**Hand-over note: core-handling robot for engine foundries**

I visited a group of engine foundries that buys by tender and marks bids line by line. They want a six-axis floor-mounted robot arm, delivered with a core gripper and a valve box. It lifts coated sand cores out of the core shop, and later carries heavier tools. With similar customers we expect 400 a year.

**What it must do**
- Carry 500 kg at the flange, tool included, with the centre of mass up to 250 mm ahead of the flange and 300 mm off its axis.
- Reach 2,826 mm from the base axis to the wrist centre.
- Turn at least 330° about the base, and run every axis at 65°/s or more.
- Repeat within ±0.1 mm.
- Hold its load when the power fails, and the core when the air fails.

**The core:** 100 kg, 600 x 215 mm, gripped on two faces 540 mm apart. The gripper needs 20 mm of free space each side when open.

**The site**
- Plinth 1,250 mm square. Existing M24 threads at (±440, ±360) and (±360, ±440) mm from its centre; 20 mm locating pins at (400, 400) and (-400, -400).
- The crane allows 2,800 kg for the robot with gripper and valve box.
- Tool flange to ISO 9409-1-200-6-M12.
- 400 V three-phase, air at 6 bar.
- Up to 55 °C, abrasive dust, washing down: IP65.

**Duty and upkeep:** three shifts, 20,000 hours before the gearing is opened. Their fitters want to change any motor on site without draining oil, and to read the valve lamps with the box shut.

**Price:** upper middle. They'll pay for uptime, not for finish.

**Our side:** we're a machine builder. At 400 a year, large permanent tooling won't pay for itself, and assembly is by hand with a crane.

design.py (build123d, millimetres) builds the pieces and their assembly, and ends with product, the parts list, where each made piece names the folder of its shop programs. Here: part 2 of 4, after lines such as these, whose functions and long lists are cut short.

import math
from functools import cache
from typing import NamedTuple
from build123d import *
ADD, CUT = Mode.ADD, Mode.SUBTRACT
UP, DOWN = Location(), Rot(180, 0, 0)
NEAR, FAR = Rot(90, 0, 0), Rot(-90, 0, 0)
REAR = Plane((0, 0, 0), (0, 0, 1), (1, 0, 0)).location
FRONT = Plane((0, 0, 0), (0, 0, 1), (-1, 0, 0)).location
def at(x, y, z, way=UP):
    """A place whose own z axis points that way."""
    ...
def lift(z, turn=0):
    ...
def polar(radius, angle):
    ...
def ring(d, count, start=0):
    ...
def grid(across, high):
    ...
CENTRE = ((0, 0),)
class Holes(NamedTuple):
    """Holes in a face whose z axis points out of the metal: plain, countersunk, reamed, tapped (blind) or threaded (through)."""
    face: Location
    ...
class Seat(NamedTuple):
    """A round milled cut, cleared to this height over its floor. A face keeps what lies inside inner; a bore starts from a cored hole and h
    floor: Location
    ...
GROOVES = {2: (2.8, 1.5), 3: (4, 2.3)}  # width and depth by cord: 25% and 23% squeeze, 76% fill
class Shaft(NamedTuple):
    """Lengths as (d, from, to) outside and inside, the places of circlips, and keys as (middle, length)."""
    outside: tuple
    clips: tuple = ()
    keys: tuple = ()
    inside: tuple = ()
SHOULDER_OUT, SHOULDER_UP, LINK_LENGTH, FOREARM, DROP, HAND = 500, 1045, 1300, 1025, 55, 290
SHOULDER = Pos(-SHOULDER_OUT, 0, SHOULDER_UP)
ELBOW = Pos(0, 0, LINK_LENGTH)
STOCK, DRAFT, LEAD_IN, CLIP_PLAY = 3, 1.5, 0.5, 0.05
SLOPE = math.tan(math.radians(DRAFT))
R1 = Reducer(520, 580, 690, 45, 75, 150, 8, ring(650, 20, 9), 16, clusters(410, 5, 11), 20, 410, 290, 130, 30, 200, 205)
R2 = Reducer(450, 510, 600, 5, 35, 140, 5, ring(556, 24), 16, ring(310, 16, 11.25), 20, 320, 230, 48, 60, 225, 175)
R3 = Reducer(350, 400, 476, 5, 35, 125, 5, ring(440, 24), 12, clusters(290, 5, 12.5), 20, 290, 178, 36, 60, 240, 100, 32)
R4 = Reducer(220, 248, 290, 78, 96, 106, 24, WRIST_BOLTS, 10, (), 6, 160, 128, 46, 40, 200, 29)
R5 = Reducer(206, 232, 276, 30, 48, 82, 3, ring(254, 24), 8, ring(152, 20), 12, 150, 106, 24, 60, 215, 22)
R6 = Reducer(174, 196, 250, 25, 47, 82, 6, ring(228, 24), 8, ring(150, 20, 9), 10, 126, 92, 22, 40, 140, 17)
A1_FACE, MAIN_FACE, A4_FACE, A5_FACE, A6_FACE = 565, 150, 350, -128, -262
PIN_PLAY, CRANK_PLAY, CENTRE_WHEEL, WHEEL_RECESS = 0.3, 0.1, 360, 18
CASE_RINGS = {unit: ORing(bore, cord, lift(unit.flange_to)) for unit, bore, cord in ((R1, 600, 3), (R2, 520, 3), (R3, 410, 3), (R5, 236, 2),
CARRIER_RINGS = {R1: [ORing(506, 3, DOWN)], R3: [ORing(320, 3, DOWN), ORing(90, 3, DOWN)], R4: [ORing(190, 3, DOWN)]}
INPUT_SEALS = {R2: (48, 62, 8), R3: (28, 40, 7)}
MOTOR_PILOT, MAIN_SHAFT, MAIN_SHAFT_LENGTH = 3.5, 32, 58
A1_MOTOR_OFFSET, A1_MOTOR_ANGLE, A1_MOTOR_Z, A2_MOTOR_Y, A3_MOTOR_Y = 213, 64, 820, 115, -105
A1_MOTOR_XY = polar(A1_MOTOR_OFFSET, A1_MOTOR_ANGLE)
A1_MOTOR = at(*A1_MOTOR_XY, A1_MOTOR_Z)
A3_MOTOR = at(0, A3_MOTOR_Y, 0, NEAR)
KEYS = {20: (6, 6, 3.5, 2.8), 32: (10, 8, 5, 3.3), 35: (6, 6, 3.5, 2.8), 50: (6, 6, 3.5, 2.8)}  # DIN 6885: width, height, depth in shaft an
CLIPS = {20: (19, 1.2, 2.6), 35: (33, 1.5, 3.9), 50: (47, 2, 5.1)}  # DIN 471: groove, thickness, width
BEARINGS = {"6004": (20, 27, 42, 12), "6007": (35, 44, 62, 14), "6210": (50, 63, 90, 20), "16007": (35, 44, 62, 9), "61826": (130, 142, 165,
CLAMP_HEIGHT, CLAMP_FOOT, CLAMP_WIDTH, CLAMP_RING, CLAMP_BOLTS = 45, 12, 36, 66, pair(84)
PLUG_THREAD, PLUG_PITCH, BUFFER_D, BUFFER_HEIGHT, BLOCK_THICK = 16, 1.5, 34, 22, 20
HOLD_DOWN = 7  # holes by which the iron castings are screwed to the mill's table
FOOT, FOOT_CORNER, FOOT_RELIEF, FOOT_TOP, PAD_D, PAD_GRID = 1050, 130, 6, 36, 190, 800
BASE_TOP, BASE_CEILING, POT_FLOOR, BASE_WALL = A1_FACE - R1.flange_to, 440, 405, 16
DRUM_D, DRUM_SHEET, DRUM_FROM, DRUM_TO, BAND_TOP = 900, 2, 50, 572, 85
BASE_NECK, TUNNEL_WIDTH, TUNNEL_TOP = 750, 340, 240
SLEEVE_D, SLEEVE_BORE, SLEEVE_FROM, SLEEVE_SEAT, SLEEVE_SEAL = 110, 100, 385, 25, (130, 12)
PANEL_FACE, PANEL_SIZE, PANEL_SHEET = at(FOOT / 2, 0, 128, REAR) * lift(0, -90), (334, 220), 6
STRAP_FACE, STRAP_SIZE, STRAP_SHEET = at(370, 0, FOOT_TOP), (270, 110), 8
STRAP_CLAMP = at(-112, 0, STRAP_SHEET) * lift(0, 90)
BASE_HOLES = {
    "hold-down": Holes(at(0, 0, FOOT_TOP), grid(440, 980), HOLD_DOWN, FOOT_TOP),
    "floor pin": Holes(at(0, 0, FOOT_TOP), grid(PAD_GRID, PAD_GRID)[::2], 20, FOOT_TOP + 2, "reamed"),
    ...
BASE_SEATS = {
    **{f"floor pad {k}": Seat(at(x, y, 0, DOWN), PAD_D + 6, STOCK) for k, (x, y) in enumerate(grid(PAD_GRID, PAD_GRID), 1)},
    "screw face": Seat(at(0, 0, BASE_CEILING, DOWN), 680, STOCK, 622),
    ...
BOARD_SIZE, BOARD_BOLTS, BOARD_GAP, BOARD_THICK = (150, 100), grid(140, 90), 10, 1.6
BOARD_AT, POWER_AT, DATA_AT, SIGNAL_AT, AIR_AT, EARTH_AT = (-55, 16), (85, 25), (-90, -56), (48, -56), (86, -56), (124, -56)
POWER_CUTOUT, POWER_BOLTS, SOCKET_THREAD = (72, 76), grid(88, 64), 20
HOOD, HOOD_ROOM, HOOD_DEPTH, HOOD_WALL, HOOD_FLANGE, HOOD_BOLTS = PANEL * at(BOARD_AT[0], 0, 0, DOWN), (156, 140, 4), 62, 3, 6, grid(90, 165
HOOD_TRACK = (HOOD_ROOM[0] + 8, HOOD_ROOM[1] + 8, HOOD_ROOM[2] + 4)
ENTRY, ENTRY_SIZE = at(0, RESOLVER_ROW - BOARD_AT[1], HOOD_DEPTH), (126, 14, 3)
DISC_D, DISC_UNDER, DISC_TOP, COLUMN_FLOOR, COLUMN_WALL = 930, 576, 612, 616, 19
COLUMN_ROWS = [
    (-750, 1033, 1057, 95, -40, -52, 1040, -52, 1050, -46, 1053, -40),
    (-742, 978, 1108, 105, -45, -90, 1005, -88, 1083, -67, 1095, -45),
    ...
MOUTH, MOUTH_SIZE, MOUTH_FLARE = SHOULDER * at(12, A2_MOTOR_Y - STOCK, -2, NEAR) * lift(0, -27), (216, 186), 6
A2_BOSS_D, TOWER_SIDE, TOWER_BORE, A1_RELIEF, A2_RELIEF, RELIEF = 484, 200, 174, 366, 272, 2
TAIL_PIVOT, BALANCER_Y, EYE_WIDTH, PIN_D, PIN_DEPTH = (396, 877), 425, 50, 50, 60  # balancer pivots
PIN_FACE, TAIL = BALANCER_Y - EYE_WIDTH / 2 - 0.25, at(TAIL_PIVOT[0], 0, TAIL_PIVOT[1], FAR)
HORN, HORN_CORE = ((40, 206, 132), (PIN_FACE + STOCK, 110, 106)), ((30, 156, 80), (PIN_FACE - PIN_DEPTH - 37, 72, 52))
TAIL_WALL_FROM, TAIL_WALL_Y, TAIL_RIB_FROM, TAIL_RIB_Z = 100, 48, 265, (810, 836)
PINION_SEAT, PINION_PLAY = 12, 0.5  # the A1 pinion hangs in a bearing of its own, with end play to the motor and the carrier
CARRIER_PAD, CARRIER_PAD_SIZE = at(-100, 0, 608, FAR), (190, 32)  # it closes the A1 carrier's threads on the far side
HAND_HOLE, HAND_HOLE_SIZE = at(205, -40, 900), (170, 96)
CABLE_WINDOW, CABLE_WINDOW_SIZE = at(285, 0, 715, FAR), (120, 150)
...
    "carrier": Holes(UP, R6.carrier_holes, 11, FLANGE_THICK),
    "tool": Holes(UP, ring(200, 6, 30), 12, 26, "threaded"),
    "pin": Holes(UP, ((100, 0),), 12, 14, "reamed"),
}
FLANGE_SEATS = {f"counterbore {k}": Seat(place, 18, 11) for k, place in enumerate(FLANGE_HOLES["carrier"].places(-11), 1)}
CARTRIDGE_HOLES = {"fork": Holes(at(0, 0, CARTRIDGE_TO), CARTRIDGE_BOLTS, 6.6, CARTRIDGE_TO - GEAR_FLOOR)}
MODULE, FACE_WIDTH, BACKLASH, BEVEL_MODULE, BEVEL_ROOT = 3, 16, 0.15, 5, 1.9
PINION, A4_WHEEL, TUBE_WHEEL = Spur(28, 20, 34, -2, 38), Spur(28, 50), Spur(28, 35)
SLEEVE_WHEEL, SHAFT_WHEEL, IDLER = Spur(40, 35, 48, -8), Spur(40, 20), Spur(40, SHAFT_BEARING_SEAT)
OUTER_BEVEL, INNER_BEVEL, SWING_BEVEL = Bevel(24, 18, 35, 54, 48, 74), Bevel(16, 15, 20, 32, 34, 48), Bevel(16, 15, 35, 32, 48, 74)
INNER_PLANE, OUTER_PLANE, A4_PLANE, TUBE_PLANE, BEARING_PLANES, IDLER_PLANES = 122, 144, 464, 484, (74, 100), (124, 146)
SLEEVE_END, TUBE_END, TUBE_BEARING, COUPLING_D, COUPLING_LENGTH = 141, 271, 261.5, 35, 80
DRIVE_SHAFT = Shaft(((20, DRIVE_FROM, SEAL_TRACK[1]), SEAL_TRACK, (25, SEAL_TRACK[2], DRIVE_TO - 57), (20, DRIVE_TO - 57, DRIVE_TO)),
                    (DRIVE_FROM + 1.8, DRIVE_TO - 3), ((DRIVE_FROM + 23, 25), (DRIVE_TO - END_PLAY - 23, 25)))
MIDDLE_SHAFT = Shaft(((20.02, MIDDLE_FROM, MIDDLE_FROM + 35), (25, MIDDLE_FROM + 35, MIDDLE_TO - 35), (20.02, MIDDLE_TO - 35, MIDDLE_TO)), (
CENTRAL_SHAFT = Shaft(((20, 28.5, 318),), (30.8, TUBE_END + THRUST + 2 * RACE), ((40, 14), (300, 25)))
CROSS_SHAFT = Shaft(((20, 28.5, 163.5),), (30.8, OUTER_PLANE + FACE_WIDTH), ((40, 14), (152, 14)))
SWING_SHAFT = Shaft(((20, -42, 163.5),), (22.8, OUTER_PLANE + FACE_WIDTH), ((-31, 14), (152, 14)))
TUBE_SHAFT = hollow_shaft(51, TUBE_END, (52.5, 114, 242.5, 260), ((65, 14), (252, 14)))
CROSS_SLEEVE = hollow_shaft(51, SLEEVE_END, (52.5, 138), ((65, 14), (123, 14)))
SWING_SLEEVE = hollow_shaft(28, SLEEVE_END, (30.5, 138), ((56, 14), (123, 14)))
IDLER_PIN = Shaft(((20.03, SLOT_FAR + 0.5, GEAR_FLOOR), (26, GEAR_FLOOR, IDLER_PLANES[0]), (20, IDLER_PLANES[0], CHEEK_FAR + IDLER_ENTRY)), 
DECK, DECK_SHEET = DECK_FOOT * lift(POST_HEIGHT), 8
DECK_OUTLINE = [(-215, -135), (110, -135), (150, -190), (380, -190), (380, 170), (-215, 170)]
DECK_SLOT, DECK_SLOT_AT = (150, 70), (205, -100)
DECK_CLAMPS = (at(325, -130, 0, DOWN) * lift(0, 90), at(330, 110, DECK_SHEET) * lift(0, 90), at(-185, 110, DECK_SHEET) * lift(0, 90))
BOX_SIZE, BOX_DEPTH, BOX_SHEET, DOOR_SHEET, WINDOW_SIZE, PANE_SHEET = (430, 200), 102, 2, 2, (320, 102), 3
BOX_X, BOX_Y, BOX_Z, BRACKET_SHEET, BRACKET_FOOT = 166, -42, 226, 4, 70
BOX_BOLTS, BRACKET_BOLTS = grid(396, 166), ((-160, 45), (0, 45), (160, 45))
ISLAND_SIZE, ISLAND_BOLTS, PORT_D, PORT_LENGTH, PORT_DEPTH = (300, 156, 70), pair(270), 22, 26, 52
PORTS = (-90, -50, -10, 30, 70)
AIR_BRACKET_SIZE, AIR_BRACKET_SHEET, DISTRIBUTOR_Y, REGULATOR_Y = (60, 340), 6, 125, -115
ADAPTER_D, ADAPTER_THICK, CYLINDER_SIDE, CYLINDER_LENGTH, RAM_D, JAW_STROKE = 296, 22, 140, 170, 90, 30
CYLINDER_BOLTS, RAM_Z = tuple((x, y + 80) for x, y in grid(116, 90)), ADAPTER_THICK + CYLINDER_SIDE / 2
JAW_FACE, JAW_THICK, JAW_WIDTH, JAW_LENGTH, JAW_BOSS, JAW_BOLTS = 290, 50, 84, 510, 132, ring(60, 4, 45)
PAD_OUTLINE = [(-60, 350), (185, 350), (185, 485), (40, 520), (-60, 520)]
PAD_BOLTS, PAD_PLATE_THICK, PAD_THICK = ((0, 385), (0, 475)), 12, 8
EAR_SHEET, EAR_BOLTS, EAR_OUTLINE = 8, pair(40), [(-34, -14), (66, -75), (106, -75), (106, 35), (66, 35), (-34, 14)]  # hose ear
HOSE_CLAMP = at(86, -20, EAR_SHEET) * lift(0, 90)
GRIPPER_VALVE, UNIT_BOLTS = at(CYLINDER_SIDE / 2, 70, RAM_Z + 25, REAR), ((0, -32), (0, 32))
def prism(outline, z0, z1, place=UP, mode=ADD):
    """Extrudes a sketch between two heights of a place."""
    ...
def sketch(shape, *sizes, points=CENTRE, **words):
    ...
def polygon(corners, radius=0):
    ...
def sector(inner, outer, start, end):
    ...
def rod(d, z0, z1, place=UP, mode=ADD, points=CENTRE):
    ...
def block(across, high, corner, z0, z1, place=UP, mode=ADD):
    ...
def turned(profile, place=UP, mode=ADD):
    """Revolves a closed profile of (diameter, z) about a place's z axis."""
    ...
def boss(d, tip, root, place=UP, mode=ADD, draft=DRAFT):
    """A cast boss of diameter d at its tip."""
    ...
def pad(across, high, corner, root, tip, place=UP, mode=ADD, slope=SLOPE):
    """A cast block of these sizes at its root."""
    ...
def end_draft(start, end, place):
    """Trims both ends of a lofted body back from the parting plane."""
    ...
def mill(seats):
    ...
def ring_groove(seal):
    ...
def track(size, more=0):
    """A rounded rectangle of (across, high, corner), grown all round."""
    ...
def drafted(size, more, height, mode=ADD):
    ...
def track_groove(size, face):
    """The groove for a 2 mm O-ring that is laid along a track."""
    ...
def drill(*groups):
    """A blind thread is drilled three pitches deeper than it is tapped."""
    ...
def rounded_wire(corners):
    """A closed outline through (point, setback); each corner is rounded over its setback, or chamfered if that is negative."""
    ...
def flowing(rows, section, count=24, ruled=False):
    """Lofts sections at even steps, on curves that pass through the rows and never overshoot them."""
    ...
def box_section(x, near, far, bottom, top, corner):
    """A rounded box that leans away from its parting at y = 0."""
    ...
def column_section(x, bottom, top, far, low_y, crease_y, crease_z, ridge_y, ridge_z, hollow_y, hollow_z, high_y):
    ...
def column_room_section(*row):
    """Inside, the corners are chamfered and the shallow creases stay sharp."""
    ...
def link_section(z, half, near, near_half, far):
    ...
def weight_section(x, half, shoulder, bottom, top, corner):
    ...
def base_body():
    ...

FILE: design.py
@cache
def base_core():
    with BuildPart() as core:
        cored = R1.body - 2 * STOCK
        turned([(0, POT_FLOOR), (R1.body + 6, POT_FLOOR), (R1.body + 6, BASE_TOP - 19), (cored, BASE_TOP - 19), (cored, BASE_TOP + 30), (0, BASE_TOP + 30)])
        rod(SLEEVE_SEAL[0] - 2 * STOCK, POT_FLOOR - 40, POT_FLOOR)
        block(TUNNEL_TOP - 20 - FOOT_TOP, TUNNEL_WIDTH - 52, 20, 340, FOOT / 2 + 40, at(0, 0, (TUNNEL_TOP - 20 + FOOT_TOP) / 2, REAR))
    return core.part


def make_base():
    with BuildPart() as base:
        add(base_body())
        add(base_core(), mode=CUT)
        mill(BASE_SEATS)
        drill(*BASE_HOLES.values())
    return base.part


def horn(ovals):
    """Each oval has its rear end round the balancer's pin."""
    loft([TAIL * at((high - long) / 2, 0, y) * sketch(SlotOverall, long, high) for y, long, high in ovals])


@cache
def column_body():
    lug_x, lug_y = polar(A2_STOP_R, (A2_LUG_ANGLES[0] - A2_LUG_ANGLES[1]) / 2)
    tower_x, tower_y = A1_MOTOR_XY
    tower = [(TOWER_SIDE / 2 + 8, 40), (TOWER_SIDE / 2, tower_y + TOWER_SIDE / 2 + 6)]
    with BuildPart() as body:
        add(flowing(COLUMN_ROWS, column_section, 36))
        end_draft(COLUMN_ROWS[0][0] + 0.2, COLUMN_ROWS[-1][0] - 0.2, UP)
        split(bisect_by=Plane.XY.offset((DISC_UNDER + DISC_TOP) / 2))
        with BuildPart(mode=Mode.PRIVATE) as disc:
            rod(DISC_D, DISC_UNDER - 1, DISC_TOP + 1)
            lean = DISC_D * 0.6 * SLOPE
            prism(polygon([(DISC_TOP, 0), (DISC_TOP - lean, DISC_D * 0.6), (DISC_UNDER + lean, DISC_D * 0.6), (DISC_UNDER, 0), (DISC_UNDER + lean, -DISC_D * 0.6), (DISC_TOP - lean, -DISC_D * 0.6)]), -DISC_D, DISC_D, REAR, Mode.INTERSECT)
        add(disc.part)
        rod(R1.carrier + 36, A1_FACE - 5 - STOCK, DISC_UNDER + 14)
        rod(R1.carrier - 2 * STOCK, A1_FACE - 20, A1_FACE - STOCK, mode=CUT)
        rod(A1_RELIEF, A1_FACE - 20, A1_FACE + RELIEF, mode=CUT)
        boss(A2_BOSS_D - 6, MAIN_FACE + STOCK + 1, 60, SHOULDER * FAR)
        boss(A2_RELIEF, MAIN_FACE - 5, MAIN_FACE + 10, SHOULDER * FAR, CUT, 10)
        for angle in A2_LUG_ANGLES:  # stop lugs
            boss(44, MAIN_FACE + 2, 95, SHOULDER * NEAR * Pos(*polar(A2_STOP_R, angle)) * DOWN)
        pad(27, 2 * lug_y, 6, 95, MAIN_FACE, SHOULDER * NEAR * lift(0, sum(A2_LUG_ANGLES) / 2) * at(lug_x, 0, 0, DOWN))  # a rib backs the lugs
        prism(polygon(tower + [(-x, y) for x, y in tower[::-1]]), DISC_UNDER + 16, A1_MOTOR_Z + STOCK, Pos(tower_x, 0))
        horn(HORN)
        boss(PIN_D - 2 * STOCK - 2, PIN_FACE - PIN_DEPTH - 1, PIN_FACE + STOCK, TAIL, CUT)
        pad(*CARRIER_PAD_SIZE, 6, 0, R1.post_circle / 2 + R1.carrier_screw, CARRIER_PAD)
        pad(124, LEDGE_TOP - 590, 6, 0, 180, at(CABLE_WINDOW.position.X, 0, (LEDGE_TOP + 590) / 2, FAR))
        boss(92, 40, 140, at(TAIL_PIVOT[0] - 8, 0, TAIL_PIVOT[1], NEAR), CUT, 3)
    return body.part


def inside_column(x, bottom, top, far, low_y, crease_y, crease_z, ridge_y, ridge_z, hollow_y, hollow_z, high_y):
    wall = COLUMN_WALL
    steep = 1.5 if x < -650 else 1.2
    return (x, bottom + wall * steep * 1.1, top - wall * steep, far - wall, low_y + wall / 3, crease_y + wall * 1.1, crease_z + wall * 0.8,
            ridge_y + wall, ridge_z - wall * 0.7, hollow_y + wall, hollow_z - wall * 0.7, high_y + wall)


@cache
def column_core():
    tower = Pos(*A1_MOTOR_XY)
    with BuildPart() as core:
        add(flowing([inside_column(*row) for row in COLUMN_ROWS[2:-1]], column_room_section, 18, ruled=True))
        split(bisect_by=Plane.XY.offset(COLUMN_FLOOR))
        split(bisect_by=Plane((372, 0, COLUMN_FLOOR), z_dir=(1, 0, -0.2)), keep=Keep.BOTTOM)
        rod(134, 22, 200, at(TAIL_PIVOT[0] - 8, 0, TAIL_PIVOT[1], NEAR), CUT)
        tail_end = COLUMN_ROWS[-1][0]
        prism(polygon([(TAIL_WALL_FROM, TAIL_WALL_Y), (tail_end, TAIL_WALL_Y), (tail_end, 80), (TAIL_WALL_FROM - 60, 80)]), TAIL_RIB_Z[0], SHOULDER_UP, mode=CUT)
        block(tail_end - TAIL_RIB_FROM, 300, 0, *TAIL_RIB_Z, Pos((tail_end + TAIL_RIB_FROM) / 2, 0), CUT)
        horn(HORN_CORE)
        wide, high = MOUTH_SIZE
        loft([MOUTH * sketch(Ellipse, wide, high), MOUTH * lift(440) * sketch(Ellipse, wide + MOUTH_FLARE, high + MOUTH_FLARE / 3)])
        rod(TOWER_BORE, 100, MAIN_FACE + 40, SHOULDER * FAR)
        rod(SLEEVE_D - 2 * STOCK, A1_FACE - 40, COLUMN_FLOOR + 5)
        prism(sketch(SlotOverall, *HAND_HOLE_SIZE), 0, 130, HAND_HOLE)
        block(*CABLE_WINDOW_SIZE, 45, -20, 110, CABLE_WINDOW * Pos(0, -18))
        rod(76, A1_FACE - 40, COLUMN_FLOOR, tower)
        block(TOWER_BORE + 2, TOWER_BORE + 16, 28, A1_FACE + 32, A1_MOTOR_Z - 38, tower * Pos(0, -6))
        rod(TOWER_BORE, COLUMN_FLOOR, A1_MOTOR_Z + 30, tower)
    return core.part


def make_column():
    with BuildPart() as column:
        add(column_body())
        add(column_core(), mode=CUT)
        block(TOWER_SIDE + 66, TOWER_SIDE + 20, 0, 0, STOCK + 1, A1_MOTOR * Pos(0, 10), CUT)
        mill(COLUMN_SEATS)
        drill(*COLUMN_HOLES.values())
    return column.part


@cache
def link_body():
    with BuildPart() as body:
        add(flowing(LINK_ROWS, link_section, 44))
        boss(R2.flange - 6, LINK_FACE - STOCK, 300, FAR, draft=1)
        boss(R3.flange - 6, LINK_FACE - STOCK, 300, ELBOW * FAR, draft=1)
        boss(ELBOW_COVER_D + 4, ELBOW_COVER_Y + STOCK, 350, ELBOW * FAR, draft=20)
        boss(102, PIN_FACE + STOCK, 350, at(ROD_EYE[0], 0, ROD_EYE[1], FAR), draft=12)
        boss(PIN_D - 2 * STOCK - 2, PIN_FACE - PIN_DEPTH + STOCK, PIN_FACE + STOCK, at(ROD_EYE[0], 0, ROD_EYE[1], FAR), CUT)
        for place in LINK_CLAMPS:
            boss(114, STOCK, -14, place, draft=25)
    return body.part


@cache
def link_core():
    wall = LINK_WALL
    with BuildPart() as core:
        add(flowing([(z, half - wall, near + wall, near_half - wall / 2, far - wall) for z, half, near, near_half, far in LINK_ROWS[6:13]], link_section, 14))
        block(1000, 1000, 0, *LINK_ROOM, mode=Mode.INTERSECT)
        for unit, place in ((R2, FAR), (R3, ELBOW * FAR)):
            rod(unit.body + 6 + 2 * wall, 150, 450, place, CUT)
        rod(CORE_HOLE_D, 190, 300, at(0, 0, CORE_HOLE_Z, FAR))
        for z in FAR_CORE_HOLES:
            rod(CORE_HOLE_D + 24, 300, 455, at(0, 0, z, FAR))
        for unit, place in ((R2, FAR), (R3, ELBOW * FAR)):
            cored, step = unit.body - 2 * STOCK, LINK_FACE + 24
            turned([(0, 150), (cored, 150), (cored, step), (unit.body + 6, step), (unit.body + 6, LINK_POT - 30), (unit.body - 50, LINK_POT), (0, LINK_POT)], place)
        rod(ELBOW_OPENING, 300, 420, ELBOW * FAR)
        boss(84, 302, 350, at(ROD_EYE[0], 0, ROD_EYE[1], FAR), CUT, 15)
    return core.part


def make_link_arm():
    with BuildPart() as link:
        add(link_body())
        add(link_core(), mode=CUT)
        mill(LINK_SEATS)
        drill(*LINK_HOLES.values())
    return link.part


@cache
def arm_body():
    low, high = ARM_BLOCK_Z
    with BuildPart() as body:
        add(flowing(ARM_ROWS, box_section, 16))
        end_draft(ARM_FRONT - 100, ARM_ROWS[-1][0] - 0.2, UP)
        rear = Face(rounded_wire(box_section(220, 3 - ARM_BLOCK_HALF, ARM_BLOCK_HALF - 3, low, high, 4)))
        extrude(rear, amount=ARM_REAR + STOCK - 220, dir=(1, 0, 0))
        for side in ("near", "far"):
            for place in ARM_HOLES[f"{side} weight"].places():
                boss(50, STOCK, -8, place)
        boss(R3.carrier + 24, MAIN_FACE + STOCK + 1, 0, FAR)
        boss(60, MAIN_FACE + 2, 0, NEAR * Pos(*polar(A3_STOP_R, ARM_LUG_ANGLE)) * DOWN)  # A3 stop lug
        pad(ARM_LEDGE_X[1] - ARM_LEDGE_X[0], 76, 8, 0, 146, at(sum(ARM_LEDGE_X) / 2, 0, ARM_LEDGE - 38, NEAR))
        pad(155, 64, 16, 0, 136, at(-112, 0, -234, NEAR))
        pad(120, 150, 6, 0, 96, at(ARM_CLAMP_X, 0, ARM_CLAMP_Z - 75, FAR))
        boss(84, STOCK, -40, AIR_PAD, draft=8)
        pad(*ARM_RECESS_SIZE, 60, 0, 60, ARM_RECESS, CUT, -0.12)
    return body.part


@cache
def arm_core():
    wall = ARM_WALL
    with BuildPart() as core:
        rows = [(x, near + wall, far - wall, bottom + wall, top - wall, corner - wall) for x, near, far, bottom, top, corner in ARM_ROWS]
        add(flowing(rows, box_section, 16))
        block(1000, 1000, 0, ARM_FRONT + 36, 236, REAR, Mode.INTERSECT)
        block(360, 130, 30, 200, ARM_REAR - 32, at(0, 0, -DROP, REAR))
        block(450, 156, 24, 200, ARM_REAR - 52, at(0, 0, -DROP, REAR))
        block(ARM_RECESS_SIZE[0] + 44, ARM_RECESS_SIZE[1] + 44, 80, -wall, 60, ARM_RECESS, CUT)
        rod(250, -36, 0, A3_MOTOR, CUT)
        boss(R3.carrier - 14, 132, 20, FAR)
        for post in (60, 180, 300):
            prism(sector(SCREW_PAD_INNER, R3.carrier / 2, post - SCREW_PAD_HALF_ANGLE, post + SCREW_PAD_HALF_ANGLE), 98, 140, FAR, CUT)
        rod(ARM_BORE - 2 * STOCK, ARM_FRONT - 50, ARM_FRONT + 60, at(0, 0, -DROP, REAR))
        rod(TOWER_BORE, 40, 170, NEAR)
        rod(70, 60, 190, FAR)
    return core.part


def make_arm():
    with BuildPart() as arm:
        add(arm_body())
        add(arm_core(), mode=CUT)
        mill(ARM_SEATS)
        drill(*ARM_HOLES.values())
    return arm.part


@cache
def gear_case_body():
    with BuildPart() as body:
        pad(*CASE_SIZE, 14, -STOCK, CASE_HEIGHT + STOCK)
        pad(4 * SHAFT_PITCH + CASE_ROOM_WIDTH + 2, CASE_ROOM_WIDTH + 2, 44, -STOCK, CASE_ROOM, mode=CUT)
        for place in CASE_MOTORS:
            boss(93, STOCK, CASE_ROOM - CASE_HEIGHT, place, CUT)
    return body.part


def make_gear_case():
    with BuildPart() as case:
        add(gear_case_body())
        block(600, 300, 0, 0, CASE_HEIGHT, mode=Mode.INTERSECT)
        mill(CASE_SEATS)
        drill(*CASE_HOLES.values())
        with BuildSketch(Plane(DOWEL_SLOT)):
            SlotCenterToCenter(SLOT_PLAY, CASE_HOLES["dowel"].d)
        extrude(amount=-CASE_HOLES["dowel"].depth, mode=CUT)
    return case.part


@cache
def counterweight_body():
    with BuildPart() as body:
        add(flowing(WEIGHT_ROWS, weight_section, 20))
    return body.part


@cache
def counterweight_core():
    wall, (low, high) = WEIGHT_WALL, ARM_BLOCK_Z
    with BuildPart() as core:
        rows = [(x - wall * (x > 850), half - wall, shoulder - wall, bottom + wall, top - wall, corner - wall / 2) for x, half, shoulder, bottom, top, corner in WEIGHT_ROWS[1:-1]]
        add(flowing(rows, weight_section, 16))
        block(1000, 1000, 0, ARM_REAR + 12, WEIGHT_ROOM_END, REAR, Mode.INTERSECT)
        block(high - low + 8, 2 * (ARM_BLOCK_HALF - STOCK), 4, 220, ARM_REAR + 12, at(0, 0, -DROP, REAR))
        block(high - low + 8, 2 * ARM_BLOCK_HALF + 6, 12, ARM_REAR + 1, MOTOR_FACE + 8, at(0, 0, -DROP, REAR))
        prism(Face(rounded_wire(WEIGHT_WINDOW)), -230, 230, NEAR)
        rod(LIFT_HOLE_D, -220, 220, NEAR, points=(LIFT_HOLE,))
        for way in (NEAR, FAR):
            for x, z in WEIGHT_BOLTS:
                boss(42, WEIGHT_WELL, 200, at(x, 0, z, way), draft=3)
    return core.part


WEIGHT_SLOT = (ARM_BLOCK_Z[1] - ARM_BLOCK_Z[0] + 12, 2 * ARM_BLOCK_HALF, 11)
WEIGHT_HOLES = {
    **{side: ARM_HOLES[f"{side} weight"]._replace(face=way * lift(WEIGHT_WELL), d=22, depth=WEIGHT_WELL - ARM_BLOCK_HALF, kind="plain") for side, way in (("near", NEAR), ("far", FAR))},
    "hold-down": Holes(at(WEIGHT_ROWS[-1][0], 0, -DROP, REAR), grid(140, 140), HOLD_DOWN, 60),
}


def make_counterweight():
    with BuildPart() as weight:
        add(counterweight_body())
        add(counterweight_core(), mode=CUT)
        block(*WEIGHT_SLOT, 220, ARM_REAR + 2, at(0, 0, -DROP, REAR), CUT)
        drill(*WEIGHT_HOLES.values())
    return weight.part


@cache
def input_housing_body():
    front = NECK_FROM - STOCK
    with BuildPart() as body:
        boss(NECK_D, NECK_TO + STOCK, front, REAR, draft=1)
        boss(ARM_BORE + 2 * STOCK, NECK_TO + 8 + STOCK, NECK_TO, REAR)
        boss(R4.body - 2 * STOCK - 3, NECK_FLOOR - 1.5, front, REAR, CUT)
        for k in (-1, 1):
            boss(95, NECK_FLOOR - 1.5, front, at(0, 0, k * SHAFT_PITCH, REAR), CUT, 1)
        boss(NECK_SEATS["bearing bore"].d - 2 * STOCK, NECK_TO + 20, front, REAR, CUT)
    return body.part


def make_input_housing():
    with BuildPart() as housing:
        add(input_housing_body())
        mill(NECK_SEATS)
        drill(*NECK_HOLES.values())
    return housing.part


def swing_room():
    """What the swing housing sweeps between the fork's cheeks."""
    x, z = polar(200, THROAT_ANGLE)
    with BuildSketch(mode=Mode.PRIVATE) as room:
        Polygon((THROAT, 0), (THROAT + x, z), (-170, z), (-170, -z), (THROAT + x, -z), align=None)
        Circle(SLOT_R)
    return room.sketch


@cache
def fork_body():
    with BuildPart() as body:
        add(flowing(FORK_ROWS, box_section, 26))
        pad(APEX + COVER_WIDTH + 8, COVER_WIDTH + 8, COVER_WIDTH / 2 - 1, 30, CHEEK_FAR + STOCK, at(APEX / 2, 0, 0, FAR))
        pad(APEX + GEAR_ROOM + 3, GEAR_ROOM + 3, GEAR_ROOM / 2 - 1, CHEEK_FAR + STOCK, GEAR_FLOOR + STOCK, at(APEX / 2, 0, 0, FAR), CUT)
    return body.part


@cache
def fork_core():
    cored = CARTRIDGE_D - 2 * STOCK
    with BuildPart() as core:
        prism(swing_room(), SLOT_NEAR, SLOT_FAR, FAR)
        rod(cored, 0, CHEEK_FAR + 30, FAR)
        rod(CHEEK_BORE - 2 * STOCK, 0, 30 - CHEEK_NEAR, NEAR)
        turned([(0, -110), (90, -110), (134, -80), (134, CARTRIDGE_FROM), (cored, CARTRIDGE_FROM), (cored, CHEEK_FAR + 30), (0, CHEEK_FAR + 30)], at(APEX, 0, 0, FAR))
        mouth = R4.carrier - 2 * STOCK
        turned([(0, 10), (140, 10), (176, 34), (176, CARTRIDGE_FROM), (cored, CARTRIDGE_FROM), (cored, GEAR_FLOOR + STOCK), (mouth, GEAR_FLOOR + STOCK), (mouth, 170), (0, 170)], at(APEX, 0, 0, REAR))
    return core.part


COLLAR_HOLES = [Holes(place, CENTRE, COLLAR_PIN, 21, "countersunk") for place in COLLAR_PLACES]


def make_fork():
    with BuildPart() as fork:
        add(fork_body())
        add(fork_core(), mode=CUT)
        split(bisect_by=Plane.XZ.offset(-CHEEK_FAR))
        mill(FORK_SEATS)
        drill(*FORK_HOLES.values(), *COLLAR_HOLES)
    return fork.part


@cache
def swing_housing_body():
    with BuildPart() as body:
        rod(NOSE_D, 20, STOCK - NOSE_END, FRONT * lift(0, 20))
        boss(SWING_D + 10, STOCK - SWING_NEAR, NOSE_D, NEAR, CUT, 3)
        flat = [(-158, 0), (-235, -130), (150, -130), (150, 130), (-235, 130)]
        loft([FAR * lift(SWING_FAR) * polygon(flat), FAR * Pos(-3, 0, SWING_FAR + 40) * polygon(flat)], mode=CUT)
        turned([(0, SWING_NEAR - STOCK), (SWING_D - 5, SWING_NEAR - STOCK), (SWING_D, 0), (SWING_D - 8, 62), (SWING_D - 20, 86), (SWING_D - 44, SWING_FAR), (0, SWING_FAR)], FAR)
    return body.part


@cache
def swing_housing_core():
    cored, seal, step = R5.body - 2 * STOCK, SWING_SEAL[1] - 2 * STOCK, SWING_SEATS["bearing bore"].floor.position.Y + STOCK
    hub = [(172, 72), (164, SWING_SEAL_Y), (seal, SWING_SEAL_Y), (seal, step), (165 - 2 * STOCK, step)]
    with BuildPart() as core:
        turned([(0, -140), (cored, -140), (cored, -42), (SWING_D - 30, -30), (SWING_D - 36, 50), (SWING_D - 76, 72), *hub, (165 - 2 * STOCK, 130), (0, 130)], FAR)
        prism(sketch(Ellipse, 102, 54), 60, -NOSE_END - 40, FRONT)
        turned([(0, 134), (120, 134), (150, -NOSE_END - 60), (R6.body - 2 * STOCK, -NOSE_END - 38), (R6.body - 2 * STOCK, 40 - NOSE_END), (0, 40 - NOSE_END)], FRONT)
    return core.part

def make_swing_housing():
    with BuildPart() as housing:
        add(swing_housing_body())
        add(swing_housing_core(), mode=CUT)
        mill(SWING_SEATS)
        drill(*SWING_HOLES.values())
    return housing.part


# ---------------------------------------------------------------- turned pieces


def chamfered(lengths, way):
    """The outside (1) or inside (-1) of lengths (d, from, to), with a lead-in at each end."""
    points = [(d, z) for d, *ends in lengths for z in ends]
    (d0, z0), (d1, z1) = points[0], points[-1]
    return [(d0 - 2 * way * LEAD_IN, z0), (d0, z0 + LEAD_IN), *points[1:-1], (d1, z1 - LEAD_IN), (d1 - 2 * way * LEAD_IN, z1)]


def stepped(outside, inside=()):
    return chamfered(outside, 1) + (chamfered(inside, -1)[::-1] if inside else [(0, outside[-1][2]), (0, outside[0][1])])


def key_prism(d, middle, length, mode):
    """A key in its seat on the +x side of a shaft."""
    width, height, seat, _ = KEYS[d]
    prism(sketch(SlotOverall, length, width), d / 2 - seat, d / 2 - seat + height, at(0, 0, middle, REAR), mode)


def keyway(d, z0, z1):
    width, _, _, deep = KEYS[d]
    block(d / 2 + deep, width, 0, z0, z1, Pos((d / 2 + deep) / 2, 0), CUT)


def clip_groove(d, z):
    groove, thick, _ = CLIPS[d]
    start, end = z - CLIP_PLAY, z + thick + CLIP_PLAY
    turned([(groove, start), (d + 1, start), (d + 1, end), (groove, end)], mode=CUT)


def seat_d(spec):
    return round(spec.outside[0][0])


def round_piece(spec, holes=None, seats=None):
    with BuildPart() as piece:
        turned(stepped(spec.outside, spec.inside))
        for z in spec.clips:
            clip_groove(seat_d(spec), z)
        for middle, length in spec.keys:
            key_prism(seat_d(spec), middle, length, CUT)
        if seats:
            mill(seats)
        if holes:
            drill(*holes.values())
    return piece.part


CABLE_SLEEVE = Shaft(((SLEEVE_D + 0.08, SLEEVE_FROM, A1_FACE + SLEEVE_SEAT),), inside=((SLEEVE_BORE, SLEEVE_FROM, A1_FACE + SLEEVE_SEAT),))
BALANCER_PIN = Shaft(((PIN_D - 0.04, -PIN_DEPTH, EYE_WIDTH + 0.5), (70, EYE_WIDTH + 0.5, EYE_WIDTH + 10)), inside=((13, -PIN_DEPTH, EYE_WIDTH + 10),))
CARTRIDGE_NOSE = SWING_SEAL_Y - 1
CARTRIDGE = Shaft(((CARTRIDGE_D - 0.02, CARTRIDGE_NOSE, GEAR_FLOOR), (CARTRIDGE_FLANGE, GEAR_FLOOR, CARTRIDGE_TO)), inside=((62, CARTRIDGE_NOSE, 88), (55, 88, 100), (62, 100, CARTRIDGE_TO)))
CHEEK_FLANGE = Shaft(((CHEEK_BORE - 0.04, -CHEEK_HUB, 0), (CHEEK_RECESS_D - 2, 0, CHEEK_FLANGE_THICK)), inside=((120, -CHEEK_HUB, CHEEK_FLANGE_THICK),))
CHEEK_CAP = Shaft(((120.08, -8, 0), (CAP_D, 0, 10)))
TOOL_FLANGE = Shaft(((R6.carrier + 10, -FLANGE_THICK - 4, -26), (FLANGE_D, -26, 0)), inside=((R6.carrier, -FLANGE_THICK - 4, -FLANGE_THICK), (FLANGE_BORE, -FLANGE_THICK, 0)))
ADAPTER = Shaft(((FLANGE_BORE - 0.04, -6, 0), (ADAPTER_D, 0, ADAPTER_THICK)))
DECK_POST = Shaft(((POST_D, 0, POST_HEIGHT),), inside=((11, 0, POST_HEIGHT),))
COUPLING = Shaft(((COUPLING_D, 0, COUPLING_LENGTH),), inside=((20, 0, COUPLING_LENGTH),))
ADAPTER_HOLES = {
    "flange": Holes(lift(ADAPTER_THICK), FLANGE_HOLES["tool"].points, 13, ADAPTER_THICK),
    "pin": Holes(lift(ADAPTER_THICK), FLANGE_HOLES["pin"].points, 12, ADAPTER_THICK, "reamed"),
    "cylinder": Holes(lift(ADAPTER_THICK), CYLINDER_BOLTS + tuple((x, -y) for x, y in CYLINDER_BOLTS), 10, ADAPTER_THICK, "threaded"),
}
ADAPTER_SEATS = {f"counterbore {k}": Seat(place, 20, 13) for k, place in enumerate(ADAPTER_HOLES["flange"].places(-13), 1)}


def make_cable_sleeve():
    return round_piece(CABLE_SLEEVE)


def make_balancer_pin():
    return round_piece(BALANCER_PIN)


def make_bearing_cartridge():
    return round_piece(CARTRIDGE, CARTRIDGE_HOLES)


def make_cheek_flange():
    return round_piece(CHEEK_FLANGE, CHEEK_FLANGE_HOLES)


def make_cheek_cap():
    return round_piece(CHEEK_CAP)


def make_tool_flange():
    return round_piece(TOOL_FLANGE, FLANGE_HOLES, FLANGE_SEATS)


def make_gripper_adapter():
    return round_piece(ADAPTER, ADAPTER_HOLES, ADAPTER_SEATS)


def make_deck_post():
    return round_piece(DECK_POST)


def make_drive_shaft():
    return round_piece(DRIVE_SHAFT)


def make_middle_shaft():
    return round_piece(MIDDLE_SHAFT)


def make_central_shaft():
    return round_piece(CENTRAL_SHAFT)


def make_cross_shaft():
    return round_piece(CROSS_SHAFT)


def make_swing_shaft():
    return round_piece(SWING_SHAFT)


def make_tube_shaft():
    return round_piece(TUBE_SHAFT)


def make_cross_sleeve():
    return round_piece(CROSS_SLEEVE)


def make_swing_sleeve():
    return round_piece(SWING_SLEEVE)


def make_idler_pin():
    return round_piece(IDLER_PIN)


def make_coupling():
    with BuildPart() as coupling:
        turned(stepped(COUPLING.outside, COUPLING.inside))
        keyway(20, 0, COUPLING_LENGTH)
    return coupling.part


# ---------------------------------------------------------------- gears


def half_tooth(radius, module, teeth, backlash):
    """Half the angle that a 20 degree involute tooth fills at a radius."""
    pressure = math.radians(20)
    roll = math.acos(min(1, module * teeth / 2 * math.cos(pressure) / radius))
    return math.degrees((math.pi / 2 - backlash / module) / teeth + math.tan(pressure) - pressure - math.tan(roll) + roll)


def spur_blank(gear):
    lengths = ((gear.hub, gear.hub_from, 0), (MODULE * (gear.teeth + 2), 0, FACE_WIDTH), (gear.hub, FACE_WIDTH, gear.hub_to))
    return Shaft(tuple(step for step in lengths if step[2] > step[1]), inside=((gear.bore, gear.hub_from, gear.hub_to),))


def spur_gear(gear):
    root, over = MODULE * (gear.teeth / 2 - 1.25), MODULE * (gear.teeth / 2 + 1.1)
    radii = [root + (over - root) * k / 6 for k in range(7)]
    gap = [polar(r, 180 / gear.teeth - half_tooth(r, MODULE, gear.teeth, BACKLASH)) for r in radii]
    other = [(x, -y) for x, y in gap]
    blank = spur_blank(gear)
    with BuildPart() as wheel:
        turned(stepped(blank.outside, blank.inside))
        with BuildSketch(mode=Mode.PRIVATE) as space:
            with BuildLine():
                Spline(*gap)
                Spline(*other)
                Line(gap[0], other[0])
                Line(gap[-1], other[-1])
            make_face()
        with BuildSketch():
            with PolarLocations(0, gear.teeth, 180 / gear.teeth):
                add(space.sketch)
        extrude(amount=FACE_WIDTH, dir=(0, 0, 1), mode=CUT)
        if gear.bore in KEYS:
            keyway(gear.bore, gear.hub_from, gear.hub_to)
    return wheel.part


def on_back_cone(gear, height, across=0, share=1):
    """A point this high over the pitch cone at the large end of a tooth, drawn in toward the apex by share."""
    pitch = BEVEL_MODULE * gear.teeth / 2
    return Vector(pitch + height / math.sqrt(2), across, pitch - height / math.sqrt(2)) * share


def small_end(gear):
    return 1 - gear.face / (BEVEL_MODULE * gear.teeth / math.sqrt(2))


def bevel_gap(gear):
    """Half a tooth gap at the large end, as (height, across): the root's middle, then three points of the flank."""
    teeth = gear.teeth * math.sqrt(2)
    pitch = BEVEL_MODULE * teeth / 2
    flank = [polar(pitch + h, 180 / teeth - half_tooth(pitch + h, BEVEL_MODULE, teeth, 2 * BACKLASH)) for h in (-0.9 * BEVEL_MODULE, 0, 1.15 * BEVEL_MODULE)]
    return [(-0.9 * BEVEL_MODULE - BEVEL_ROOT, 0), *((x - pitch, y) for x, y in flank)]


def bevel_blank(gear):
    """The outside of the blank as (diameter, z), from the bore's small end round to its back."""
    tip, root, small = BEVEL_MODULE * 0.95, -1.4 * BEVEL_MODULE, small_end(gear)
    cone = [on_back_cone(gear, h, 0, share) for h, share in ((root, small), (tip, small), (tip, 1), (root, 1))]
    rim = [(round(2 * p.X, 2), round(p.Z, 2)) for p in cone]
    flat = round(min(gear.seat_from, rim[0][1]), 2)
    rim[0] = (round(rim[0][0] + 2 * (rim[0][1] - flat), 2), flat)
    recess = [(rim[0][0] - 2 * (gear.seat_from - flat), gear.seat_from)] if gear.seat_from > flat else []
    return [*recess, *rim, (gear.hub, rim[-1][1]), (gear.hub, gear.back)]


def bevel_section(gear, share):
    root, *flank = bevel_gap(gear)
    left, right = ([on_back_cone(gear, h, side * w, share) for h, w in flank] for side in (1, -1))
    return Wire([Edge.make_three_point_arc(*left), Edge.make_line(left[-1], right[-1]), Edge.make_three_point_arc(*right[::-1]),
                 Edge.make_three_point_arc(right[0], on_back_cone(gear, *root, share), left[0])])


def bevel_gear(gear):
    gap = Solid.make_loft([bevel_section(gear, share) for share in (small_end(gear) - 0.04, 1.04)], ruled=True)
    bore = [(gear.bore + 1, gear.back), (gear.bore, gear.back - LEAD_IN), (gear.bore, gear.seat_from + LEAD_IN), (gear.bore + 1, gear.seat_from)]
    with BuildPart() as wheel:
        turned(bevel_blank(gear) + bore)
        with PolarLocations(0, gear.teeth, 180 / gear.teeth):
            add(gap, mode=CUT)
        keyway(gear.bore, gear.seat_from, gear.back)
    return wheel.part


def make_pinion():
    return spur_gear(PINION)


def make_a4_gear():
    return spur_gear(A4_WHEEL)


def make_tube_gear():
    return spur_gear(TUBE_WHEEL)


def make_sleeve_gear():
    return spur_gear(SLEEVE_WHEEL)


def make_shaft_gear():
    return spur_gear(SHAFT_WHEEL)


def make_idler_gear():
    return spur_gear(IDLER)


def make_outer_bevel_gear():
    return bevel_gear(OUTER_BEVEL)


def make_inner_bevel_gear():
    return bevel_gear(INNER_BEVEL)


def make_swing_bevel_gear():
    return bevel_gear(SWING_BEVEL)


# ---------------------------------------------------------------- sheet and plate


def plate(outline, thick, *holes):
    with BuildPart() as piece:
        prism(outline, 0, thick)
        if holes:
            drill(*holes)
    return piece.part


def through(thick, points, d, kind="plain", fine=0):
    return Holes(lift(thick), tuple(points), d, thick, kind, fine)


def spots(place, points):
    """Where points of a place lie in the plane of the piece that carries it."""
    return tuple(tuple(round(v, 3) for v in (place * Pos(x, y)).position)[:2] for x, y in points)


def stop_block(unit, radius):
    """A block under two neighbouring case screws, with an ear for its buffer."""
    x, y = polar(math.hypot(*unit.case_holes[0]), 180 / len(unit.case_holes))
    rim = unit.case_screw + 2
    side = [(x - rim, y + rim), (x + rim, y + rim), (radius - 20, BLOCK_EAR), (radius + 20, BLOCK_EAR)]
    return (polygon([(a, -b) for a, b in side] + side[::-1], 6), BLOCK_THICK, through(BLOCK_THICK, ((x, -y), (x, y)), unit.case_screw + 1.5),
            Holes(at(radius, BLOCK_EAR, BLOCK_THICK / 2, FAR), CENTRE, 8, 16, "tapped"))


def framed(size, corner, opening, middle=(0, 0)):
    with BuildSketch(mode=Mode.PRIVATE) as outline:
        RectangleRounded(*size, corner)
        with Locations(middle):
            RectangleRounded(*opening, 3, mode=CUT)
    return outline.sketch


def flat_pieces():
    """Outline, thickness and holes of each piece that is cut flat."""
    return {
        "connector panel": (framed(PANEL_SIZE, 8, POWER_CUTOUT, POWER_AT), PANEL_SHEET, through(PANEL_SHEET, BASE_HOLES["panel"].points, 7),
                            through(PANEL_SHEET, spots(Pos(*BOARD_AT), BOARD_BOLTS), 3, "threaded"), through(PANEL_SHEET, spots(Pos(*POWER_AT), POWER_BOLTS), 6, "threaded"),
                            through(PANEL_SHEET, (DATA_AT, SIGNAL_AT, AIR_AT), SOCKET_THREAD, "threaded", 1.5), through(PANEL_SHEET, (EARTH_AT,), 8, "threaded"),
                            through(PANEL_SHEET, spots(Pos(BOARD_AT[0], 0), HOOD_BOLTS), 4, "threaded")),
        "clamp strap": (sketch(RectangleRounded, *STRAP_SIZE, 10), STRAP_SHEET, through(STRAP_SHEET, BASE_HOLES["strap"].points, 9), through(STRAP_SHEET, spots(STRAP_CLAMP, CLAMP_BOLTS), 8, "threaded")),
        "disc cover": (sector(*DECK_COVER_RADII, -DECK_COVER_SPAN / 2, DECK_COVER_SPAN / 2), DECK_COVER_SHEET, through(DECK_COVER_SHEET, DECK_COVER_BOLTS, 7)),
        "shoulder stop": stop_block(R2, A2_STOP_R),
        "elbow stop": stop_block(R3, A3_STOP_R),
        "elbow cover": (sketch(Circle, ELBOW_COVER_D / 2), ELBOW_COVER_SHEET, through(ELBOW_COVER_SHEET, LINK_HOLES["cover"].points, 7), through(ELBOW_COVER_SHEET, ELBOW_PLUGS, PLUG_THREAD, "threaded", PLUG_PITCH)),
        "fork cover": (sketch(SlotOverall, APEX + COVER_WIDTH, COVER_WIDTH, points=((APEX / 2, 0),)), COVER_SHEET, through(COVER_SHEET, COVER_BOLTS, 6.6),
                       through(COVER_SHEET, (FORK_PLUG,), PLUG_THREAD, "threaded", PLUG_PITCH)),
        "deck": (polygon(DECK_OUTLINE, 12) - sketch(RectangleRounded, *DECK_SLOT, 20, points=(DECK_SLOT_AT,)), DECK_SHEET, through(DECK_SHEET, POSTS, 11),
                 through(DECK_SHEET, [p for place in DECK_CLAMPS for p in spots(place, CLAMP_BOLTS)] + list(spots(Pos(BOX_X, BOX_Y), BRACKET_BOLTS)), 8, "threaded")),
        "box door": (framed(BOX_SIZE, 4, WINDOW_SIZE), DOOR_SHEET, through(DOOR_SHEET, BOX_BOLTS, 7)),
        "box window": (sketch(RectangleRounded, WINDOW_SIZE[0] + 26, WINDOW_SIZE[1] + 26, 6), PANE_SHEET),
        "air bracket": (framed(AIR_BRACKET_SIZE, 8, (15, 31), (AIR_PORT[0], -7.5)), AIR_BRACKET_SHEET, through(AIR_BRACKET_SHEET, ARM_HOLES["air bracket"].points, 9),
                        through(AIR_BRACKET_SHEET, [p for y in (DISTRIBUTOR_Y, REGULATOR_Y) for p in spots(Pos(0, y), UNIT_BOLTS)], 6, "threaded")),
        "hose ear": (polygon(EAR_OUTLINE, 5), EAR_SHEET, through(EAR_SHEET, EAR_BOLTS, 6.6), through(EAR_SHEET, spots(HOSE_CLAMP, CLAMP_BOLTS), 8, "threaded")),
        "jaw": (sketch(Circle, JAW_BOSS / 2) + sketch(RectangleRounded, JAW_WIDTH, JAW_LENGTH, 12, points=((0, JAW_LENGTH / 2),)), JAW_THICK,
                through(JAW_THICK, JAW_BOLTS, 13), through(JAW_THICK, PAD_BOLTS, 11)),
        "pad plate": (polygon(PAD_OUTLINE, 10), PAD_PLATE_THICK, through(PAD_PLATE_THICK, PAD_BOLTS, 10, "threaded")),
        "jaw pad": (polygon(PAD_OUTLINE, 10), PAD_THICK),
    }


FLAT = flat_pieces()


def make_connector_panel():
    return plate(*FLAT["connector panel"])


def make_clamp_strap():
    return plate(*FLAT["clamp strap"])


def make_disc_cover():
    return plate(*FLAT["disc cover"])


def make_shoulder_stop():
    return plate(*FLAT["shoulder stop"])


def make_elbow_stop():
    return plate(*FLAT["elbow stop"])


def make_elbow_cover():
    with BuildPart() as cover:
        add(plate(*FLAT["elbow cover"]))
        ring_groove(ELBOW_RING)
    return cover.part


def make_fork_cover():
    with BuildPart() as cover:
        add(plate(*FLAT["fork cover"]))
        track_groove(COVER_TRACK, COVER_INSIDE)
        mill({"idler seat": IDLER_SEAT})
    return cover.part


def make_deck():
    return plate(*FLAT["deck"])


def make_box_door():
    return plate(*FLAT["box door"])


def make_box_window():
    return plate(*FLAT["box window"])


def make_air_bracket():
    return plate(*FLAT["air bracket"])


def make_hose_ear():
    return plate(*FLAT["hose ear"])


def make_jaw():
    return plate(*FLAT["jaw"])


def make_pad_plate():
    return plate(*FLAT["pad plate"])


def make_jaw_pad():
    return plate(*FLAT["jaw pad"])


def make_board_box():
    with BuildPart() as box:
        drafted(HOOD_ROOM, HOOD_WALL, HOOD_DEPTH + HOOD_WALL)
        fillet(box.edges().group_by(Axis.Z)[-1], 2)
        drafted(HOOD_TRACK, 4, HOOD_FLANGE)
        for x, y in HOOD_BOLTS:
            pad(22, 14, 3, 0, HOOD_FLANGE, Pos(x, y - math.copysign(1, y)))
        drafted(HOOD_ROOM, 0, HOOD_DEPTH, CUT)
        prism(track(ENTRY_SIZE), 0, HOOD_WALL, ENTRY, CUT)
        track_groove(HOOD_TRACK, DOWN)
        drill(through(HOOD_FLANGE, HOOD_BOLTS, 5))
    return box.part


DRUM_SEAM, DRUM_NOTCH, DRUM_NOTCH_TOP = 0.04, 24, TUNNEL_TOP + 6


def make_base_drum():
    with BuildPart() as drum:
        turned([(DRUM_D - 2 * DRUM_SHEET, DRUM_FROM), (DRUM_D, DRUM_FROM), (DRUM_D, DRUM_TO), (DRUM_D - 2 * DRUM_SHEET, DRUM_TO)])
        for half, top in ((DRUM_SEAM, DRUM_TO), (DRUM_NOTCH, DRUM_NOTCH_TOP)):
            prism(polygon([(0, 0), polar(DRUM_D, -half), polar(DRUM_D, half)]), DRUM_FROM, top, mode=CUT)
        drill(*(Holes(holes.face * lift(DRUM_SHEET), CENTRE, 8, 4) for holes in DRUM_SCREWS))
    return drum.part


DRUM_SCREWS = [holes for name, holes in BASE_HOLES.items() if name.startswith("drum")]


def channel(width, depth, thick):
    """The section of a U that is bent at an inner radius of one thickness."""
    with BuildSketch(mode=Mode.PRIVATE) as section:
        with Locations((0, depth)):
            RectangleRounded(width, 2 * depth, 2 * thick)
            RectangleRounded(width - 2 * thick, 2 * (depth - thick), thick, mode=CUT)
            Rectangle(width, depth, align=(Align.CENTER, Align.MIN), mode=CUT)
    return section.sketch


def make_valve_box():
    long, high = BOX_SIZE
    with BuildPart() as box:
        prism(channel(long, BOX_DEPTH, BOX_SHEET), 2 * BOX_SHEET - high / 2, high / 2 - 2 * BOX_SHEET, NEAR)
        prism(channel(high, BOX_DEPTH, BOX_SHEET), 2 * BOX_SHEET - long / 2, long / 2 - 2 * BOX_SHEET, lift(0, 90) * NEAR)
        drill(Holes(at(0, -high / 2, PORT_DEPTH, NEAR), tuple((x, 0) for x in PORTS), PORT_D + 1, BOX_SHEET), Holes(BOX_GLAND, CENTRE, GLAND_D, BOX_SHEET), through(BOX_SHEET, BOX_BOLTS + ISLAND_BOLTS, 7))
    return box.part


BOX_GLAND, GLAND_D = at(-BOX_SIZE[0] / 2, 55, 22, FRONT), 16
BRACKET_HEIGHT = BOX_Z + BOX_SIZE[1] / 2 - DECK_SHEET - 4


def make_box_bracket():
    with BuildPart() as bracket:
        prism(Pos(BRACKET_FOOT, 0) * channel(2 * BRACKET_FOOT, BRACKET_HEIGHT, BRACKET_SHEET), -BOX_SIZE[0] / 2, BOX_SIZE[0] / 2, lift(0, 90) * NEAR)
        split(bisect_by=Plane.XZ.offset(-BRACKET_FOOT))
        drill(through(BRACKET_SHEET, BRACKET_BOLTS, 9), Holes(at(0, 0, BOX_Z - DECK_SHEET, NEAR), BOX_BOLTS + ISLAND_BOLTS, 7, BRACKET_SHEET))
    return bracket.part


# ---------------------------------------------------------------- bought reducers


def levels(unit):
    """Where the front bearing begins, the front plate ends, and the rear plate begins and ends."""
    bearing = round(0.14 * unit.length)
    first = unit.nose + 2 + round(0.06 * unit.length)
    return first, first + bearing, unit.length - 2 * bearing - 2, unit.length - bearing


def rings(unit):
    """The main bearings' bore, the pin circle and the main bearings' outside."""
    return [round(unit.carrier + share * (unit.body - unit.carrier)) for share in (-0.3, 0.25, 0.6)]


def throw(unit):
    return round(0.27 * rings(unit)[1] / unit.pins, 1)


def pin_d(unit):
    return round(1.3 * rings(unit)[1] / unit.pins)


def stem(unit):
    return unit.sun if unit in (R1, R4) else min(unit.sun, 28)


def disc_thick(unit):
    return (levels(unit)[2] - levels(unit)[1] - 2) / 2


def posts(unit, more=0):
    half = unit.post_half_angle + math.degrees(2.4 * more / unit.post_circle)
    return [sector(unit.post_circle / 2 - 0.045 * unit.carrier - more, unit.post_circle / 2 + 0.045 * unit.carrier + more, a - half, a + half) for a in (60, 180, 300)]


def reducer_case(unit):
    (_, front, rear, _), (_, circle, race) = levels(unit), rings(unit)
    with BuildPart() as case:
        rod(unit.body - 0.02, unit.nose, unit.length)
        rod(unit.flange, unit.flange_from, unit.flange_to)
        turned([(0, 0), (race, 0), (race, front), (circle, front), (circle, rear), (race, rear), (race, unit.length), (0, unit.length)], mode=CUT)
        rod(pin_d(unit), front + 0.5, rear - 0.5, points=ring(circle, unit.pins))
        if unit is R6:
            turned([(race + 2, unit.length - 1.5), (race + 2, unit.length), (130, unit.length), (64, unit.length + 100), (46.06, unit.length + 100), (46.06, unit.length - 1.5)])
        rod(unit.case_screw + (unit is not R1), unit.flange_from, unit.flange_to, mode=CUT, points=unit.case_holes)
        if unit in CASE_RINGS:
            ring_groove(CASE_RINGS[unit])
    return case.part


def reducer_carrier(unit):
    (first, front, rear, back), (seat, _, _) = levels(unit), rings(unit)
    with BuildPart() as carrier:
        turned([(0, 0), (unit.carrier - 1, 0), (unit.carrier - 0.02, LEAD_IN), (unit.carrier - 0.02, first), (seat, first), (seat, front), (0, front)])
        turned([(0, rear), (seat, rear), (seat, back - 2), (unit.carrier, back - 2), (unit.carrier, back), (0, back)])
        for post in posts(unit):
            prism(post, front, rear)
        rod(stem(unit) + 0.06, front - 8 if unit in (R5, R6) else 0, back, mode=CUT)
        rod(stem(unit) + 7, rear + 1.95, rear + 6.05, mode=CUT)
        rod(round(0.08 * unit.carrier) + 0.06, front - 10, back, mode=CUT, points=ring(unit.crank_circle, 3))
        if unit in (R1, R3):
            rod(unit.carrier_screw + 2, 0, back, mode=CUT, points=unit.carrier_holes)
        elif unit is R4:
            rod(CARTRIDGE_FLANGE + 6, 0, WHEEL_RECESS, mode=CUT)
            drill(*RIM_SEATS)
            drill(*RIM_THREADS)
        else:
            rod(unit.carrier_screw, 0, front - 3, mode=CUT, points=unit.carrier_holes)
        if unit is R1:
            rod(CENTRE_WHEEL + 6, 0, WHEEL_RECESS, mode=CUT)
            rod(72, 0, WHEEL_RECESS, Pos(A1_MOTOR_OFFSET, 0), CUT)
        if unit is R2:
            rod(50, 0, front, mode=CUT)
        if unit in INPUT_SEALS:
            rod(INPUT_SEALS[unit][1], 0, INPUT_SEALS[unit][2], mode=CUT)
        for seal in CARRIER_RINGS.get(unit, ()):
            ring_groove(seal)
    return carrier.part


RIM_SEATS = [Holes(lift(11, 360 * k / COLLAR_SCREWS) * at(R4.carrier / 2, 0, 0, REAR), CENTRE, COLLAR_PIN, 7) for k in range(COLLAR_SCREWS)]
RIM_THREADS = [Holes(seat.face * lift(-seat.depth), CENTRE, R4.carrier_screw, 11) for seat in RIM_SEATS]


def reducer_bearing(unit):
    (first, front, _, _), (seat, _, race) = levels(unit), rings(unit)
    bore, width, third = seat + 0.04, front - first - 0.04, (race - seat) / 3
    with BuildPart() as bearing:
        turned([(bore, 0), (race, 0), (race, width), (bore, width)])
        for z in (0, width - 2):
            turned([(bore + third, z), (race - third, z), (race - third, z + 2), (bore + third, z + 2)], mode=CUT)
    return bearing.part


def o_ring(seal):
    with BuildPart() as piece:
        Torus((seal.bore + seal.cord) / 2, seal.cord / 2)
    return piece.part


def track_ring(size):
    path = lift(-GROOVES[2][1] / 2) * track(size).wire()
    with BuildPart() as piece:
        sweep(Plane(path @ 0, z_dir=path % 0) * sketch(Circle, 1), path)
    return piece.part


def lip_seal(shaft, outside, width):
    """The lip presses 0.3 mm into its shaft, and the open side faces the oil at +z."""
    bore = shaft - 0.6
    with BuildPart() as seal:
        turned([(bore + 2, 0), (outside, 0), (outside, width), (outside - 3, width), (outside - 3, 1.5), (bore + 4, 1.5), (bore + 4, width - 1), (bore, width - 1), (bore, width - 2)])
    return seal.part


def reducer_seal(unit):
    return lip_seal(unit.carrier, rings(unit)[2], levels(unit)[0] - unit.nose - 2)


def reducer_crank(unit):
    _, front, _, back = levels(unit)
    with BuildPart() as crank:
        rod(round(0.08 * unit.carrier), front - 9.9, unit.length - 2)
        for k, side in enumerate((1, -1)):
            z = front + 0.5 + k * (disc_thick(unit) + 1)
            rod(round(0.14 * unit.carrier), z, z + disc_thick(unit), Pos(0, side * throw(unit)))
        rod(unit.crank_circle - unit.sun - 0.4, back + 0.5, unit.length - 2)
    return crank.part


def reducer_disc(unit):
    """A disc with one lobe less than the ring has pins; the second disc is the first turned over."""
    radius, e, count = rings(unit)[1] / 2, throw(unit), 6 * (unit.pins - 1)
    rim = []
    for k in range(count):
        slow, fast = (complex(*polar(1, turns * 360 * k / count)) for turns in (1, unit.pins))
        outward = radius * slow - 1j * e * unit.pins * fast
        point = radius * slow - 1j * e * fast - (pin_d(unit) / 2 + PIN_PLAY) * outward / abs(outward)
        rim.append((point.real, point.imag))
    with BuildPart() as disc:
        with BuildSketch():
            with BuildLine():
                Spline(*rim, periodic=True)
            make_face()
            Circle(stem(unit) / 2 + e + 2, mode=CUT)
            with Locations(*ring(unit.crank_circle, 3)):
                Circle((round(0.14 * unit.carrier) + CRANK_PLAY) / 2, mode=CUT)
            add(posts(unit, e + 1), mode=CUT)
        extrude(amount=disc_thick(unit), dir=(0, 0, 1))
    return disc.part


def motor_socket(flange):
    """The keyed end of an input gear, for a main motor whose flange is at this z."""
    rod(48, flange + 10, flange + MAIN_SHAFT_LENGTH + 8)
    rod(MAIN_SHAFT, flange + 10, flange + MAIN_SHAFT_LENGTH, mode=CUT)
    keyway(MAIN_SHAFT, flange + 10, flange + MAIN_SHAFT_LENGTH)


def reducer_input(unit):
    _, front, rear, back = levels(unit)
    with BuildPart() as shaft:
        rod(stem(unit), front - 7.9, back + 0.5)
        rod(stem(unit) + 6, rear + 2, rear + 6)
        rod(unit.sun, back + 0.5, unit.length - 2)
        if unit is R1:
            rod(CENTRE_WHEEL, 0.5, WHEEL_RECESS - 0.1)
            rod(unit.sun, 1, front)
            rod(SLEEVE_D + 4, 0, unit.length, mode=CUT)
        elif unit in (R2, R3):
            flange = (A2_MOTOR_Y if unit is R2 else A3_MOTOR_Y) - MAIN_FACE
            rod(stem(unit), flange + MAIN_SHAFT_LENGTH, front)
            motor_socket(flange)
        elif unit is R4:
            seat = A4_PLANE - A4_FACE
            rod(unit.sun, unit.length - 2, unit.length)
            rod(58, unit.length, seat)
            rod(A4_WHEEL.bore + 0.03, seat, seat + FACE_WIDTH)
            key_prism(A4_WHEEL.bore, seat + FACE_WIDTH / 2, 14, ADD)
            rod(37, 0, seat + FACE_WIDTH, mode=CUT)
        elif unit is R5:
            rod(unit.sun, unit.length - 2, unit.length)
            rod(32, unit.length, unit.length + 30)
            rod(20, unit.length + 3, unit.length + 30, mode=CUT)
            keyway(20, unit.length + 3, unit.length + 30)
        else:
            seat, end = -A6_FACE - SWING_BEVEL.back, -A6_FACE - SWING_BEVEL.seat_from
            rod(unit.sun, unit.length - 2, unit.length)
            rod(46, unit.length, seat)
            rod(SWING_BEVEL.bore, seat, end + 4)
            key_prism(SWING_BEVEL.bore, seat + 18, 25, ADD)
            clip_groove(SWING_BEVEL.bore, end)
    return shaft.part

def make_a1_reducer_pinion():
    flange, (journal, _, _, width) = A1_FACE - A1_MOTOR_Z + PINION_PLAY, BEARINGS["6210"]
    clip = -PINION_SEAT - width - CLIPS[journal][1]
    with BuildPart() as pinion:
        rod(2 * A1_MOTOR_OFFSET - CENTRE_WHEEL - 0.4, 0.5, WHEEL_RECESS - PINION_PLAY)
        rod(36, flange + MAIN_SHAFT_LENGTH, 1)
        rod(journal + 8, -PINION_SEAT, 1)
        rod(journal, clip - 5, -PINION_SEAT)
        clip_groove(journal, clip)
        motor_socket(flange)
    return pinion.part


# ---------------------------------------------------------------- bought servomotors

MOTOR_BEARING = 14


def motor_levels(motor):
    """Where stator, brake, rear bearing and resolver begin."""
    return [-round(share * motor.length) for share in (0.6, 0.75, 0.83, 0.92)]
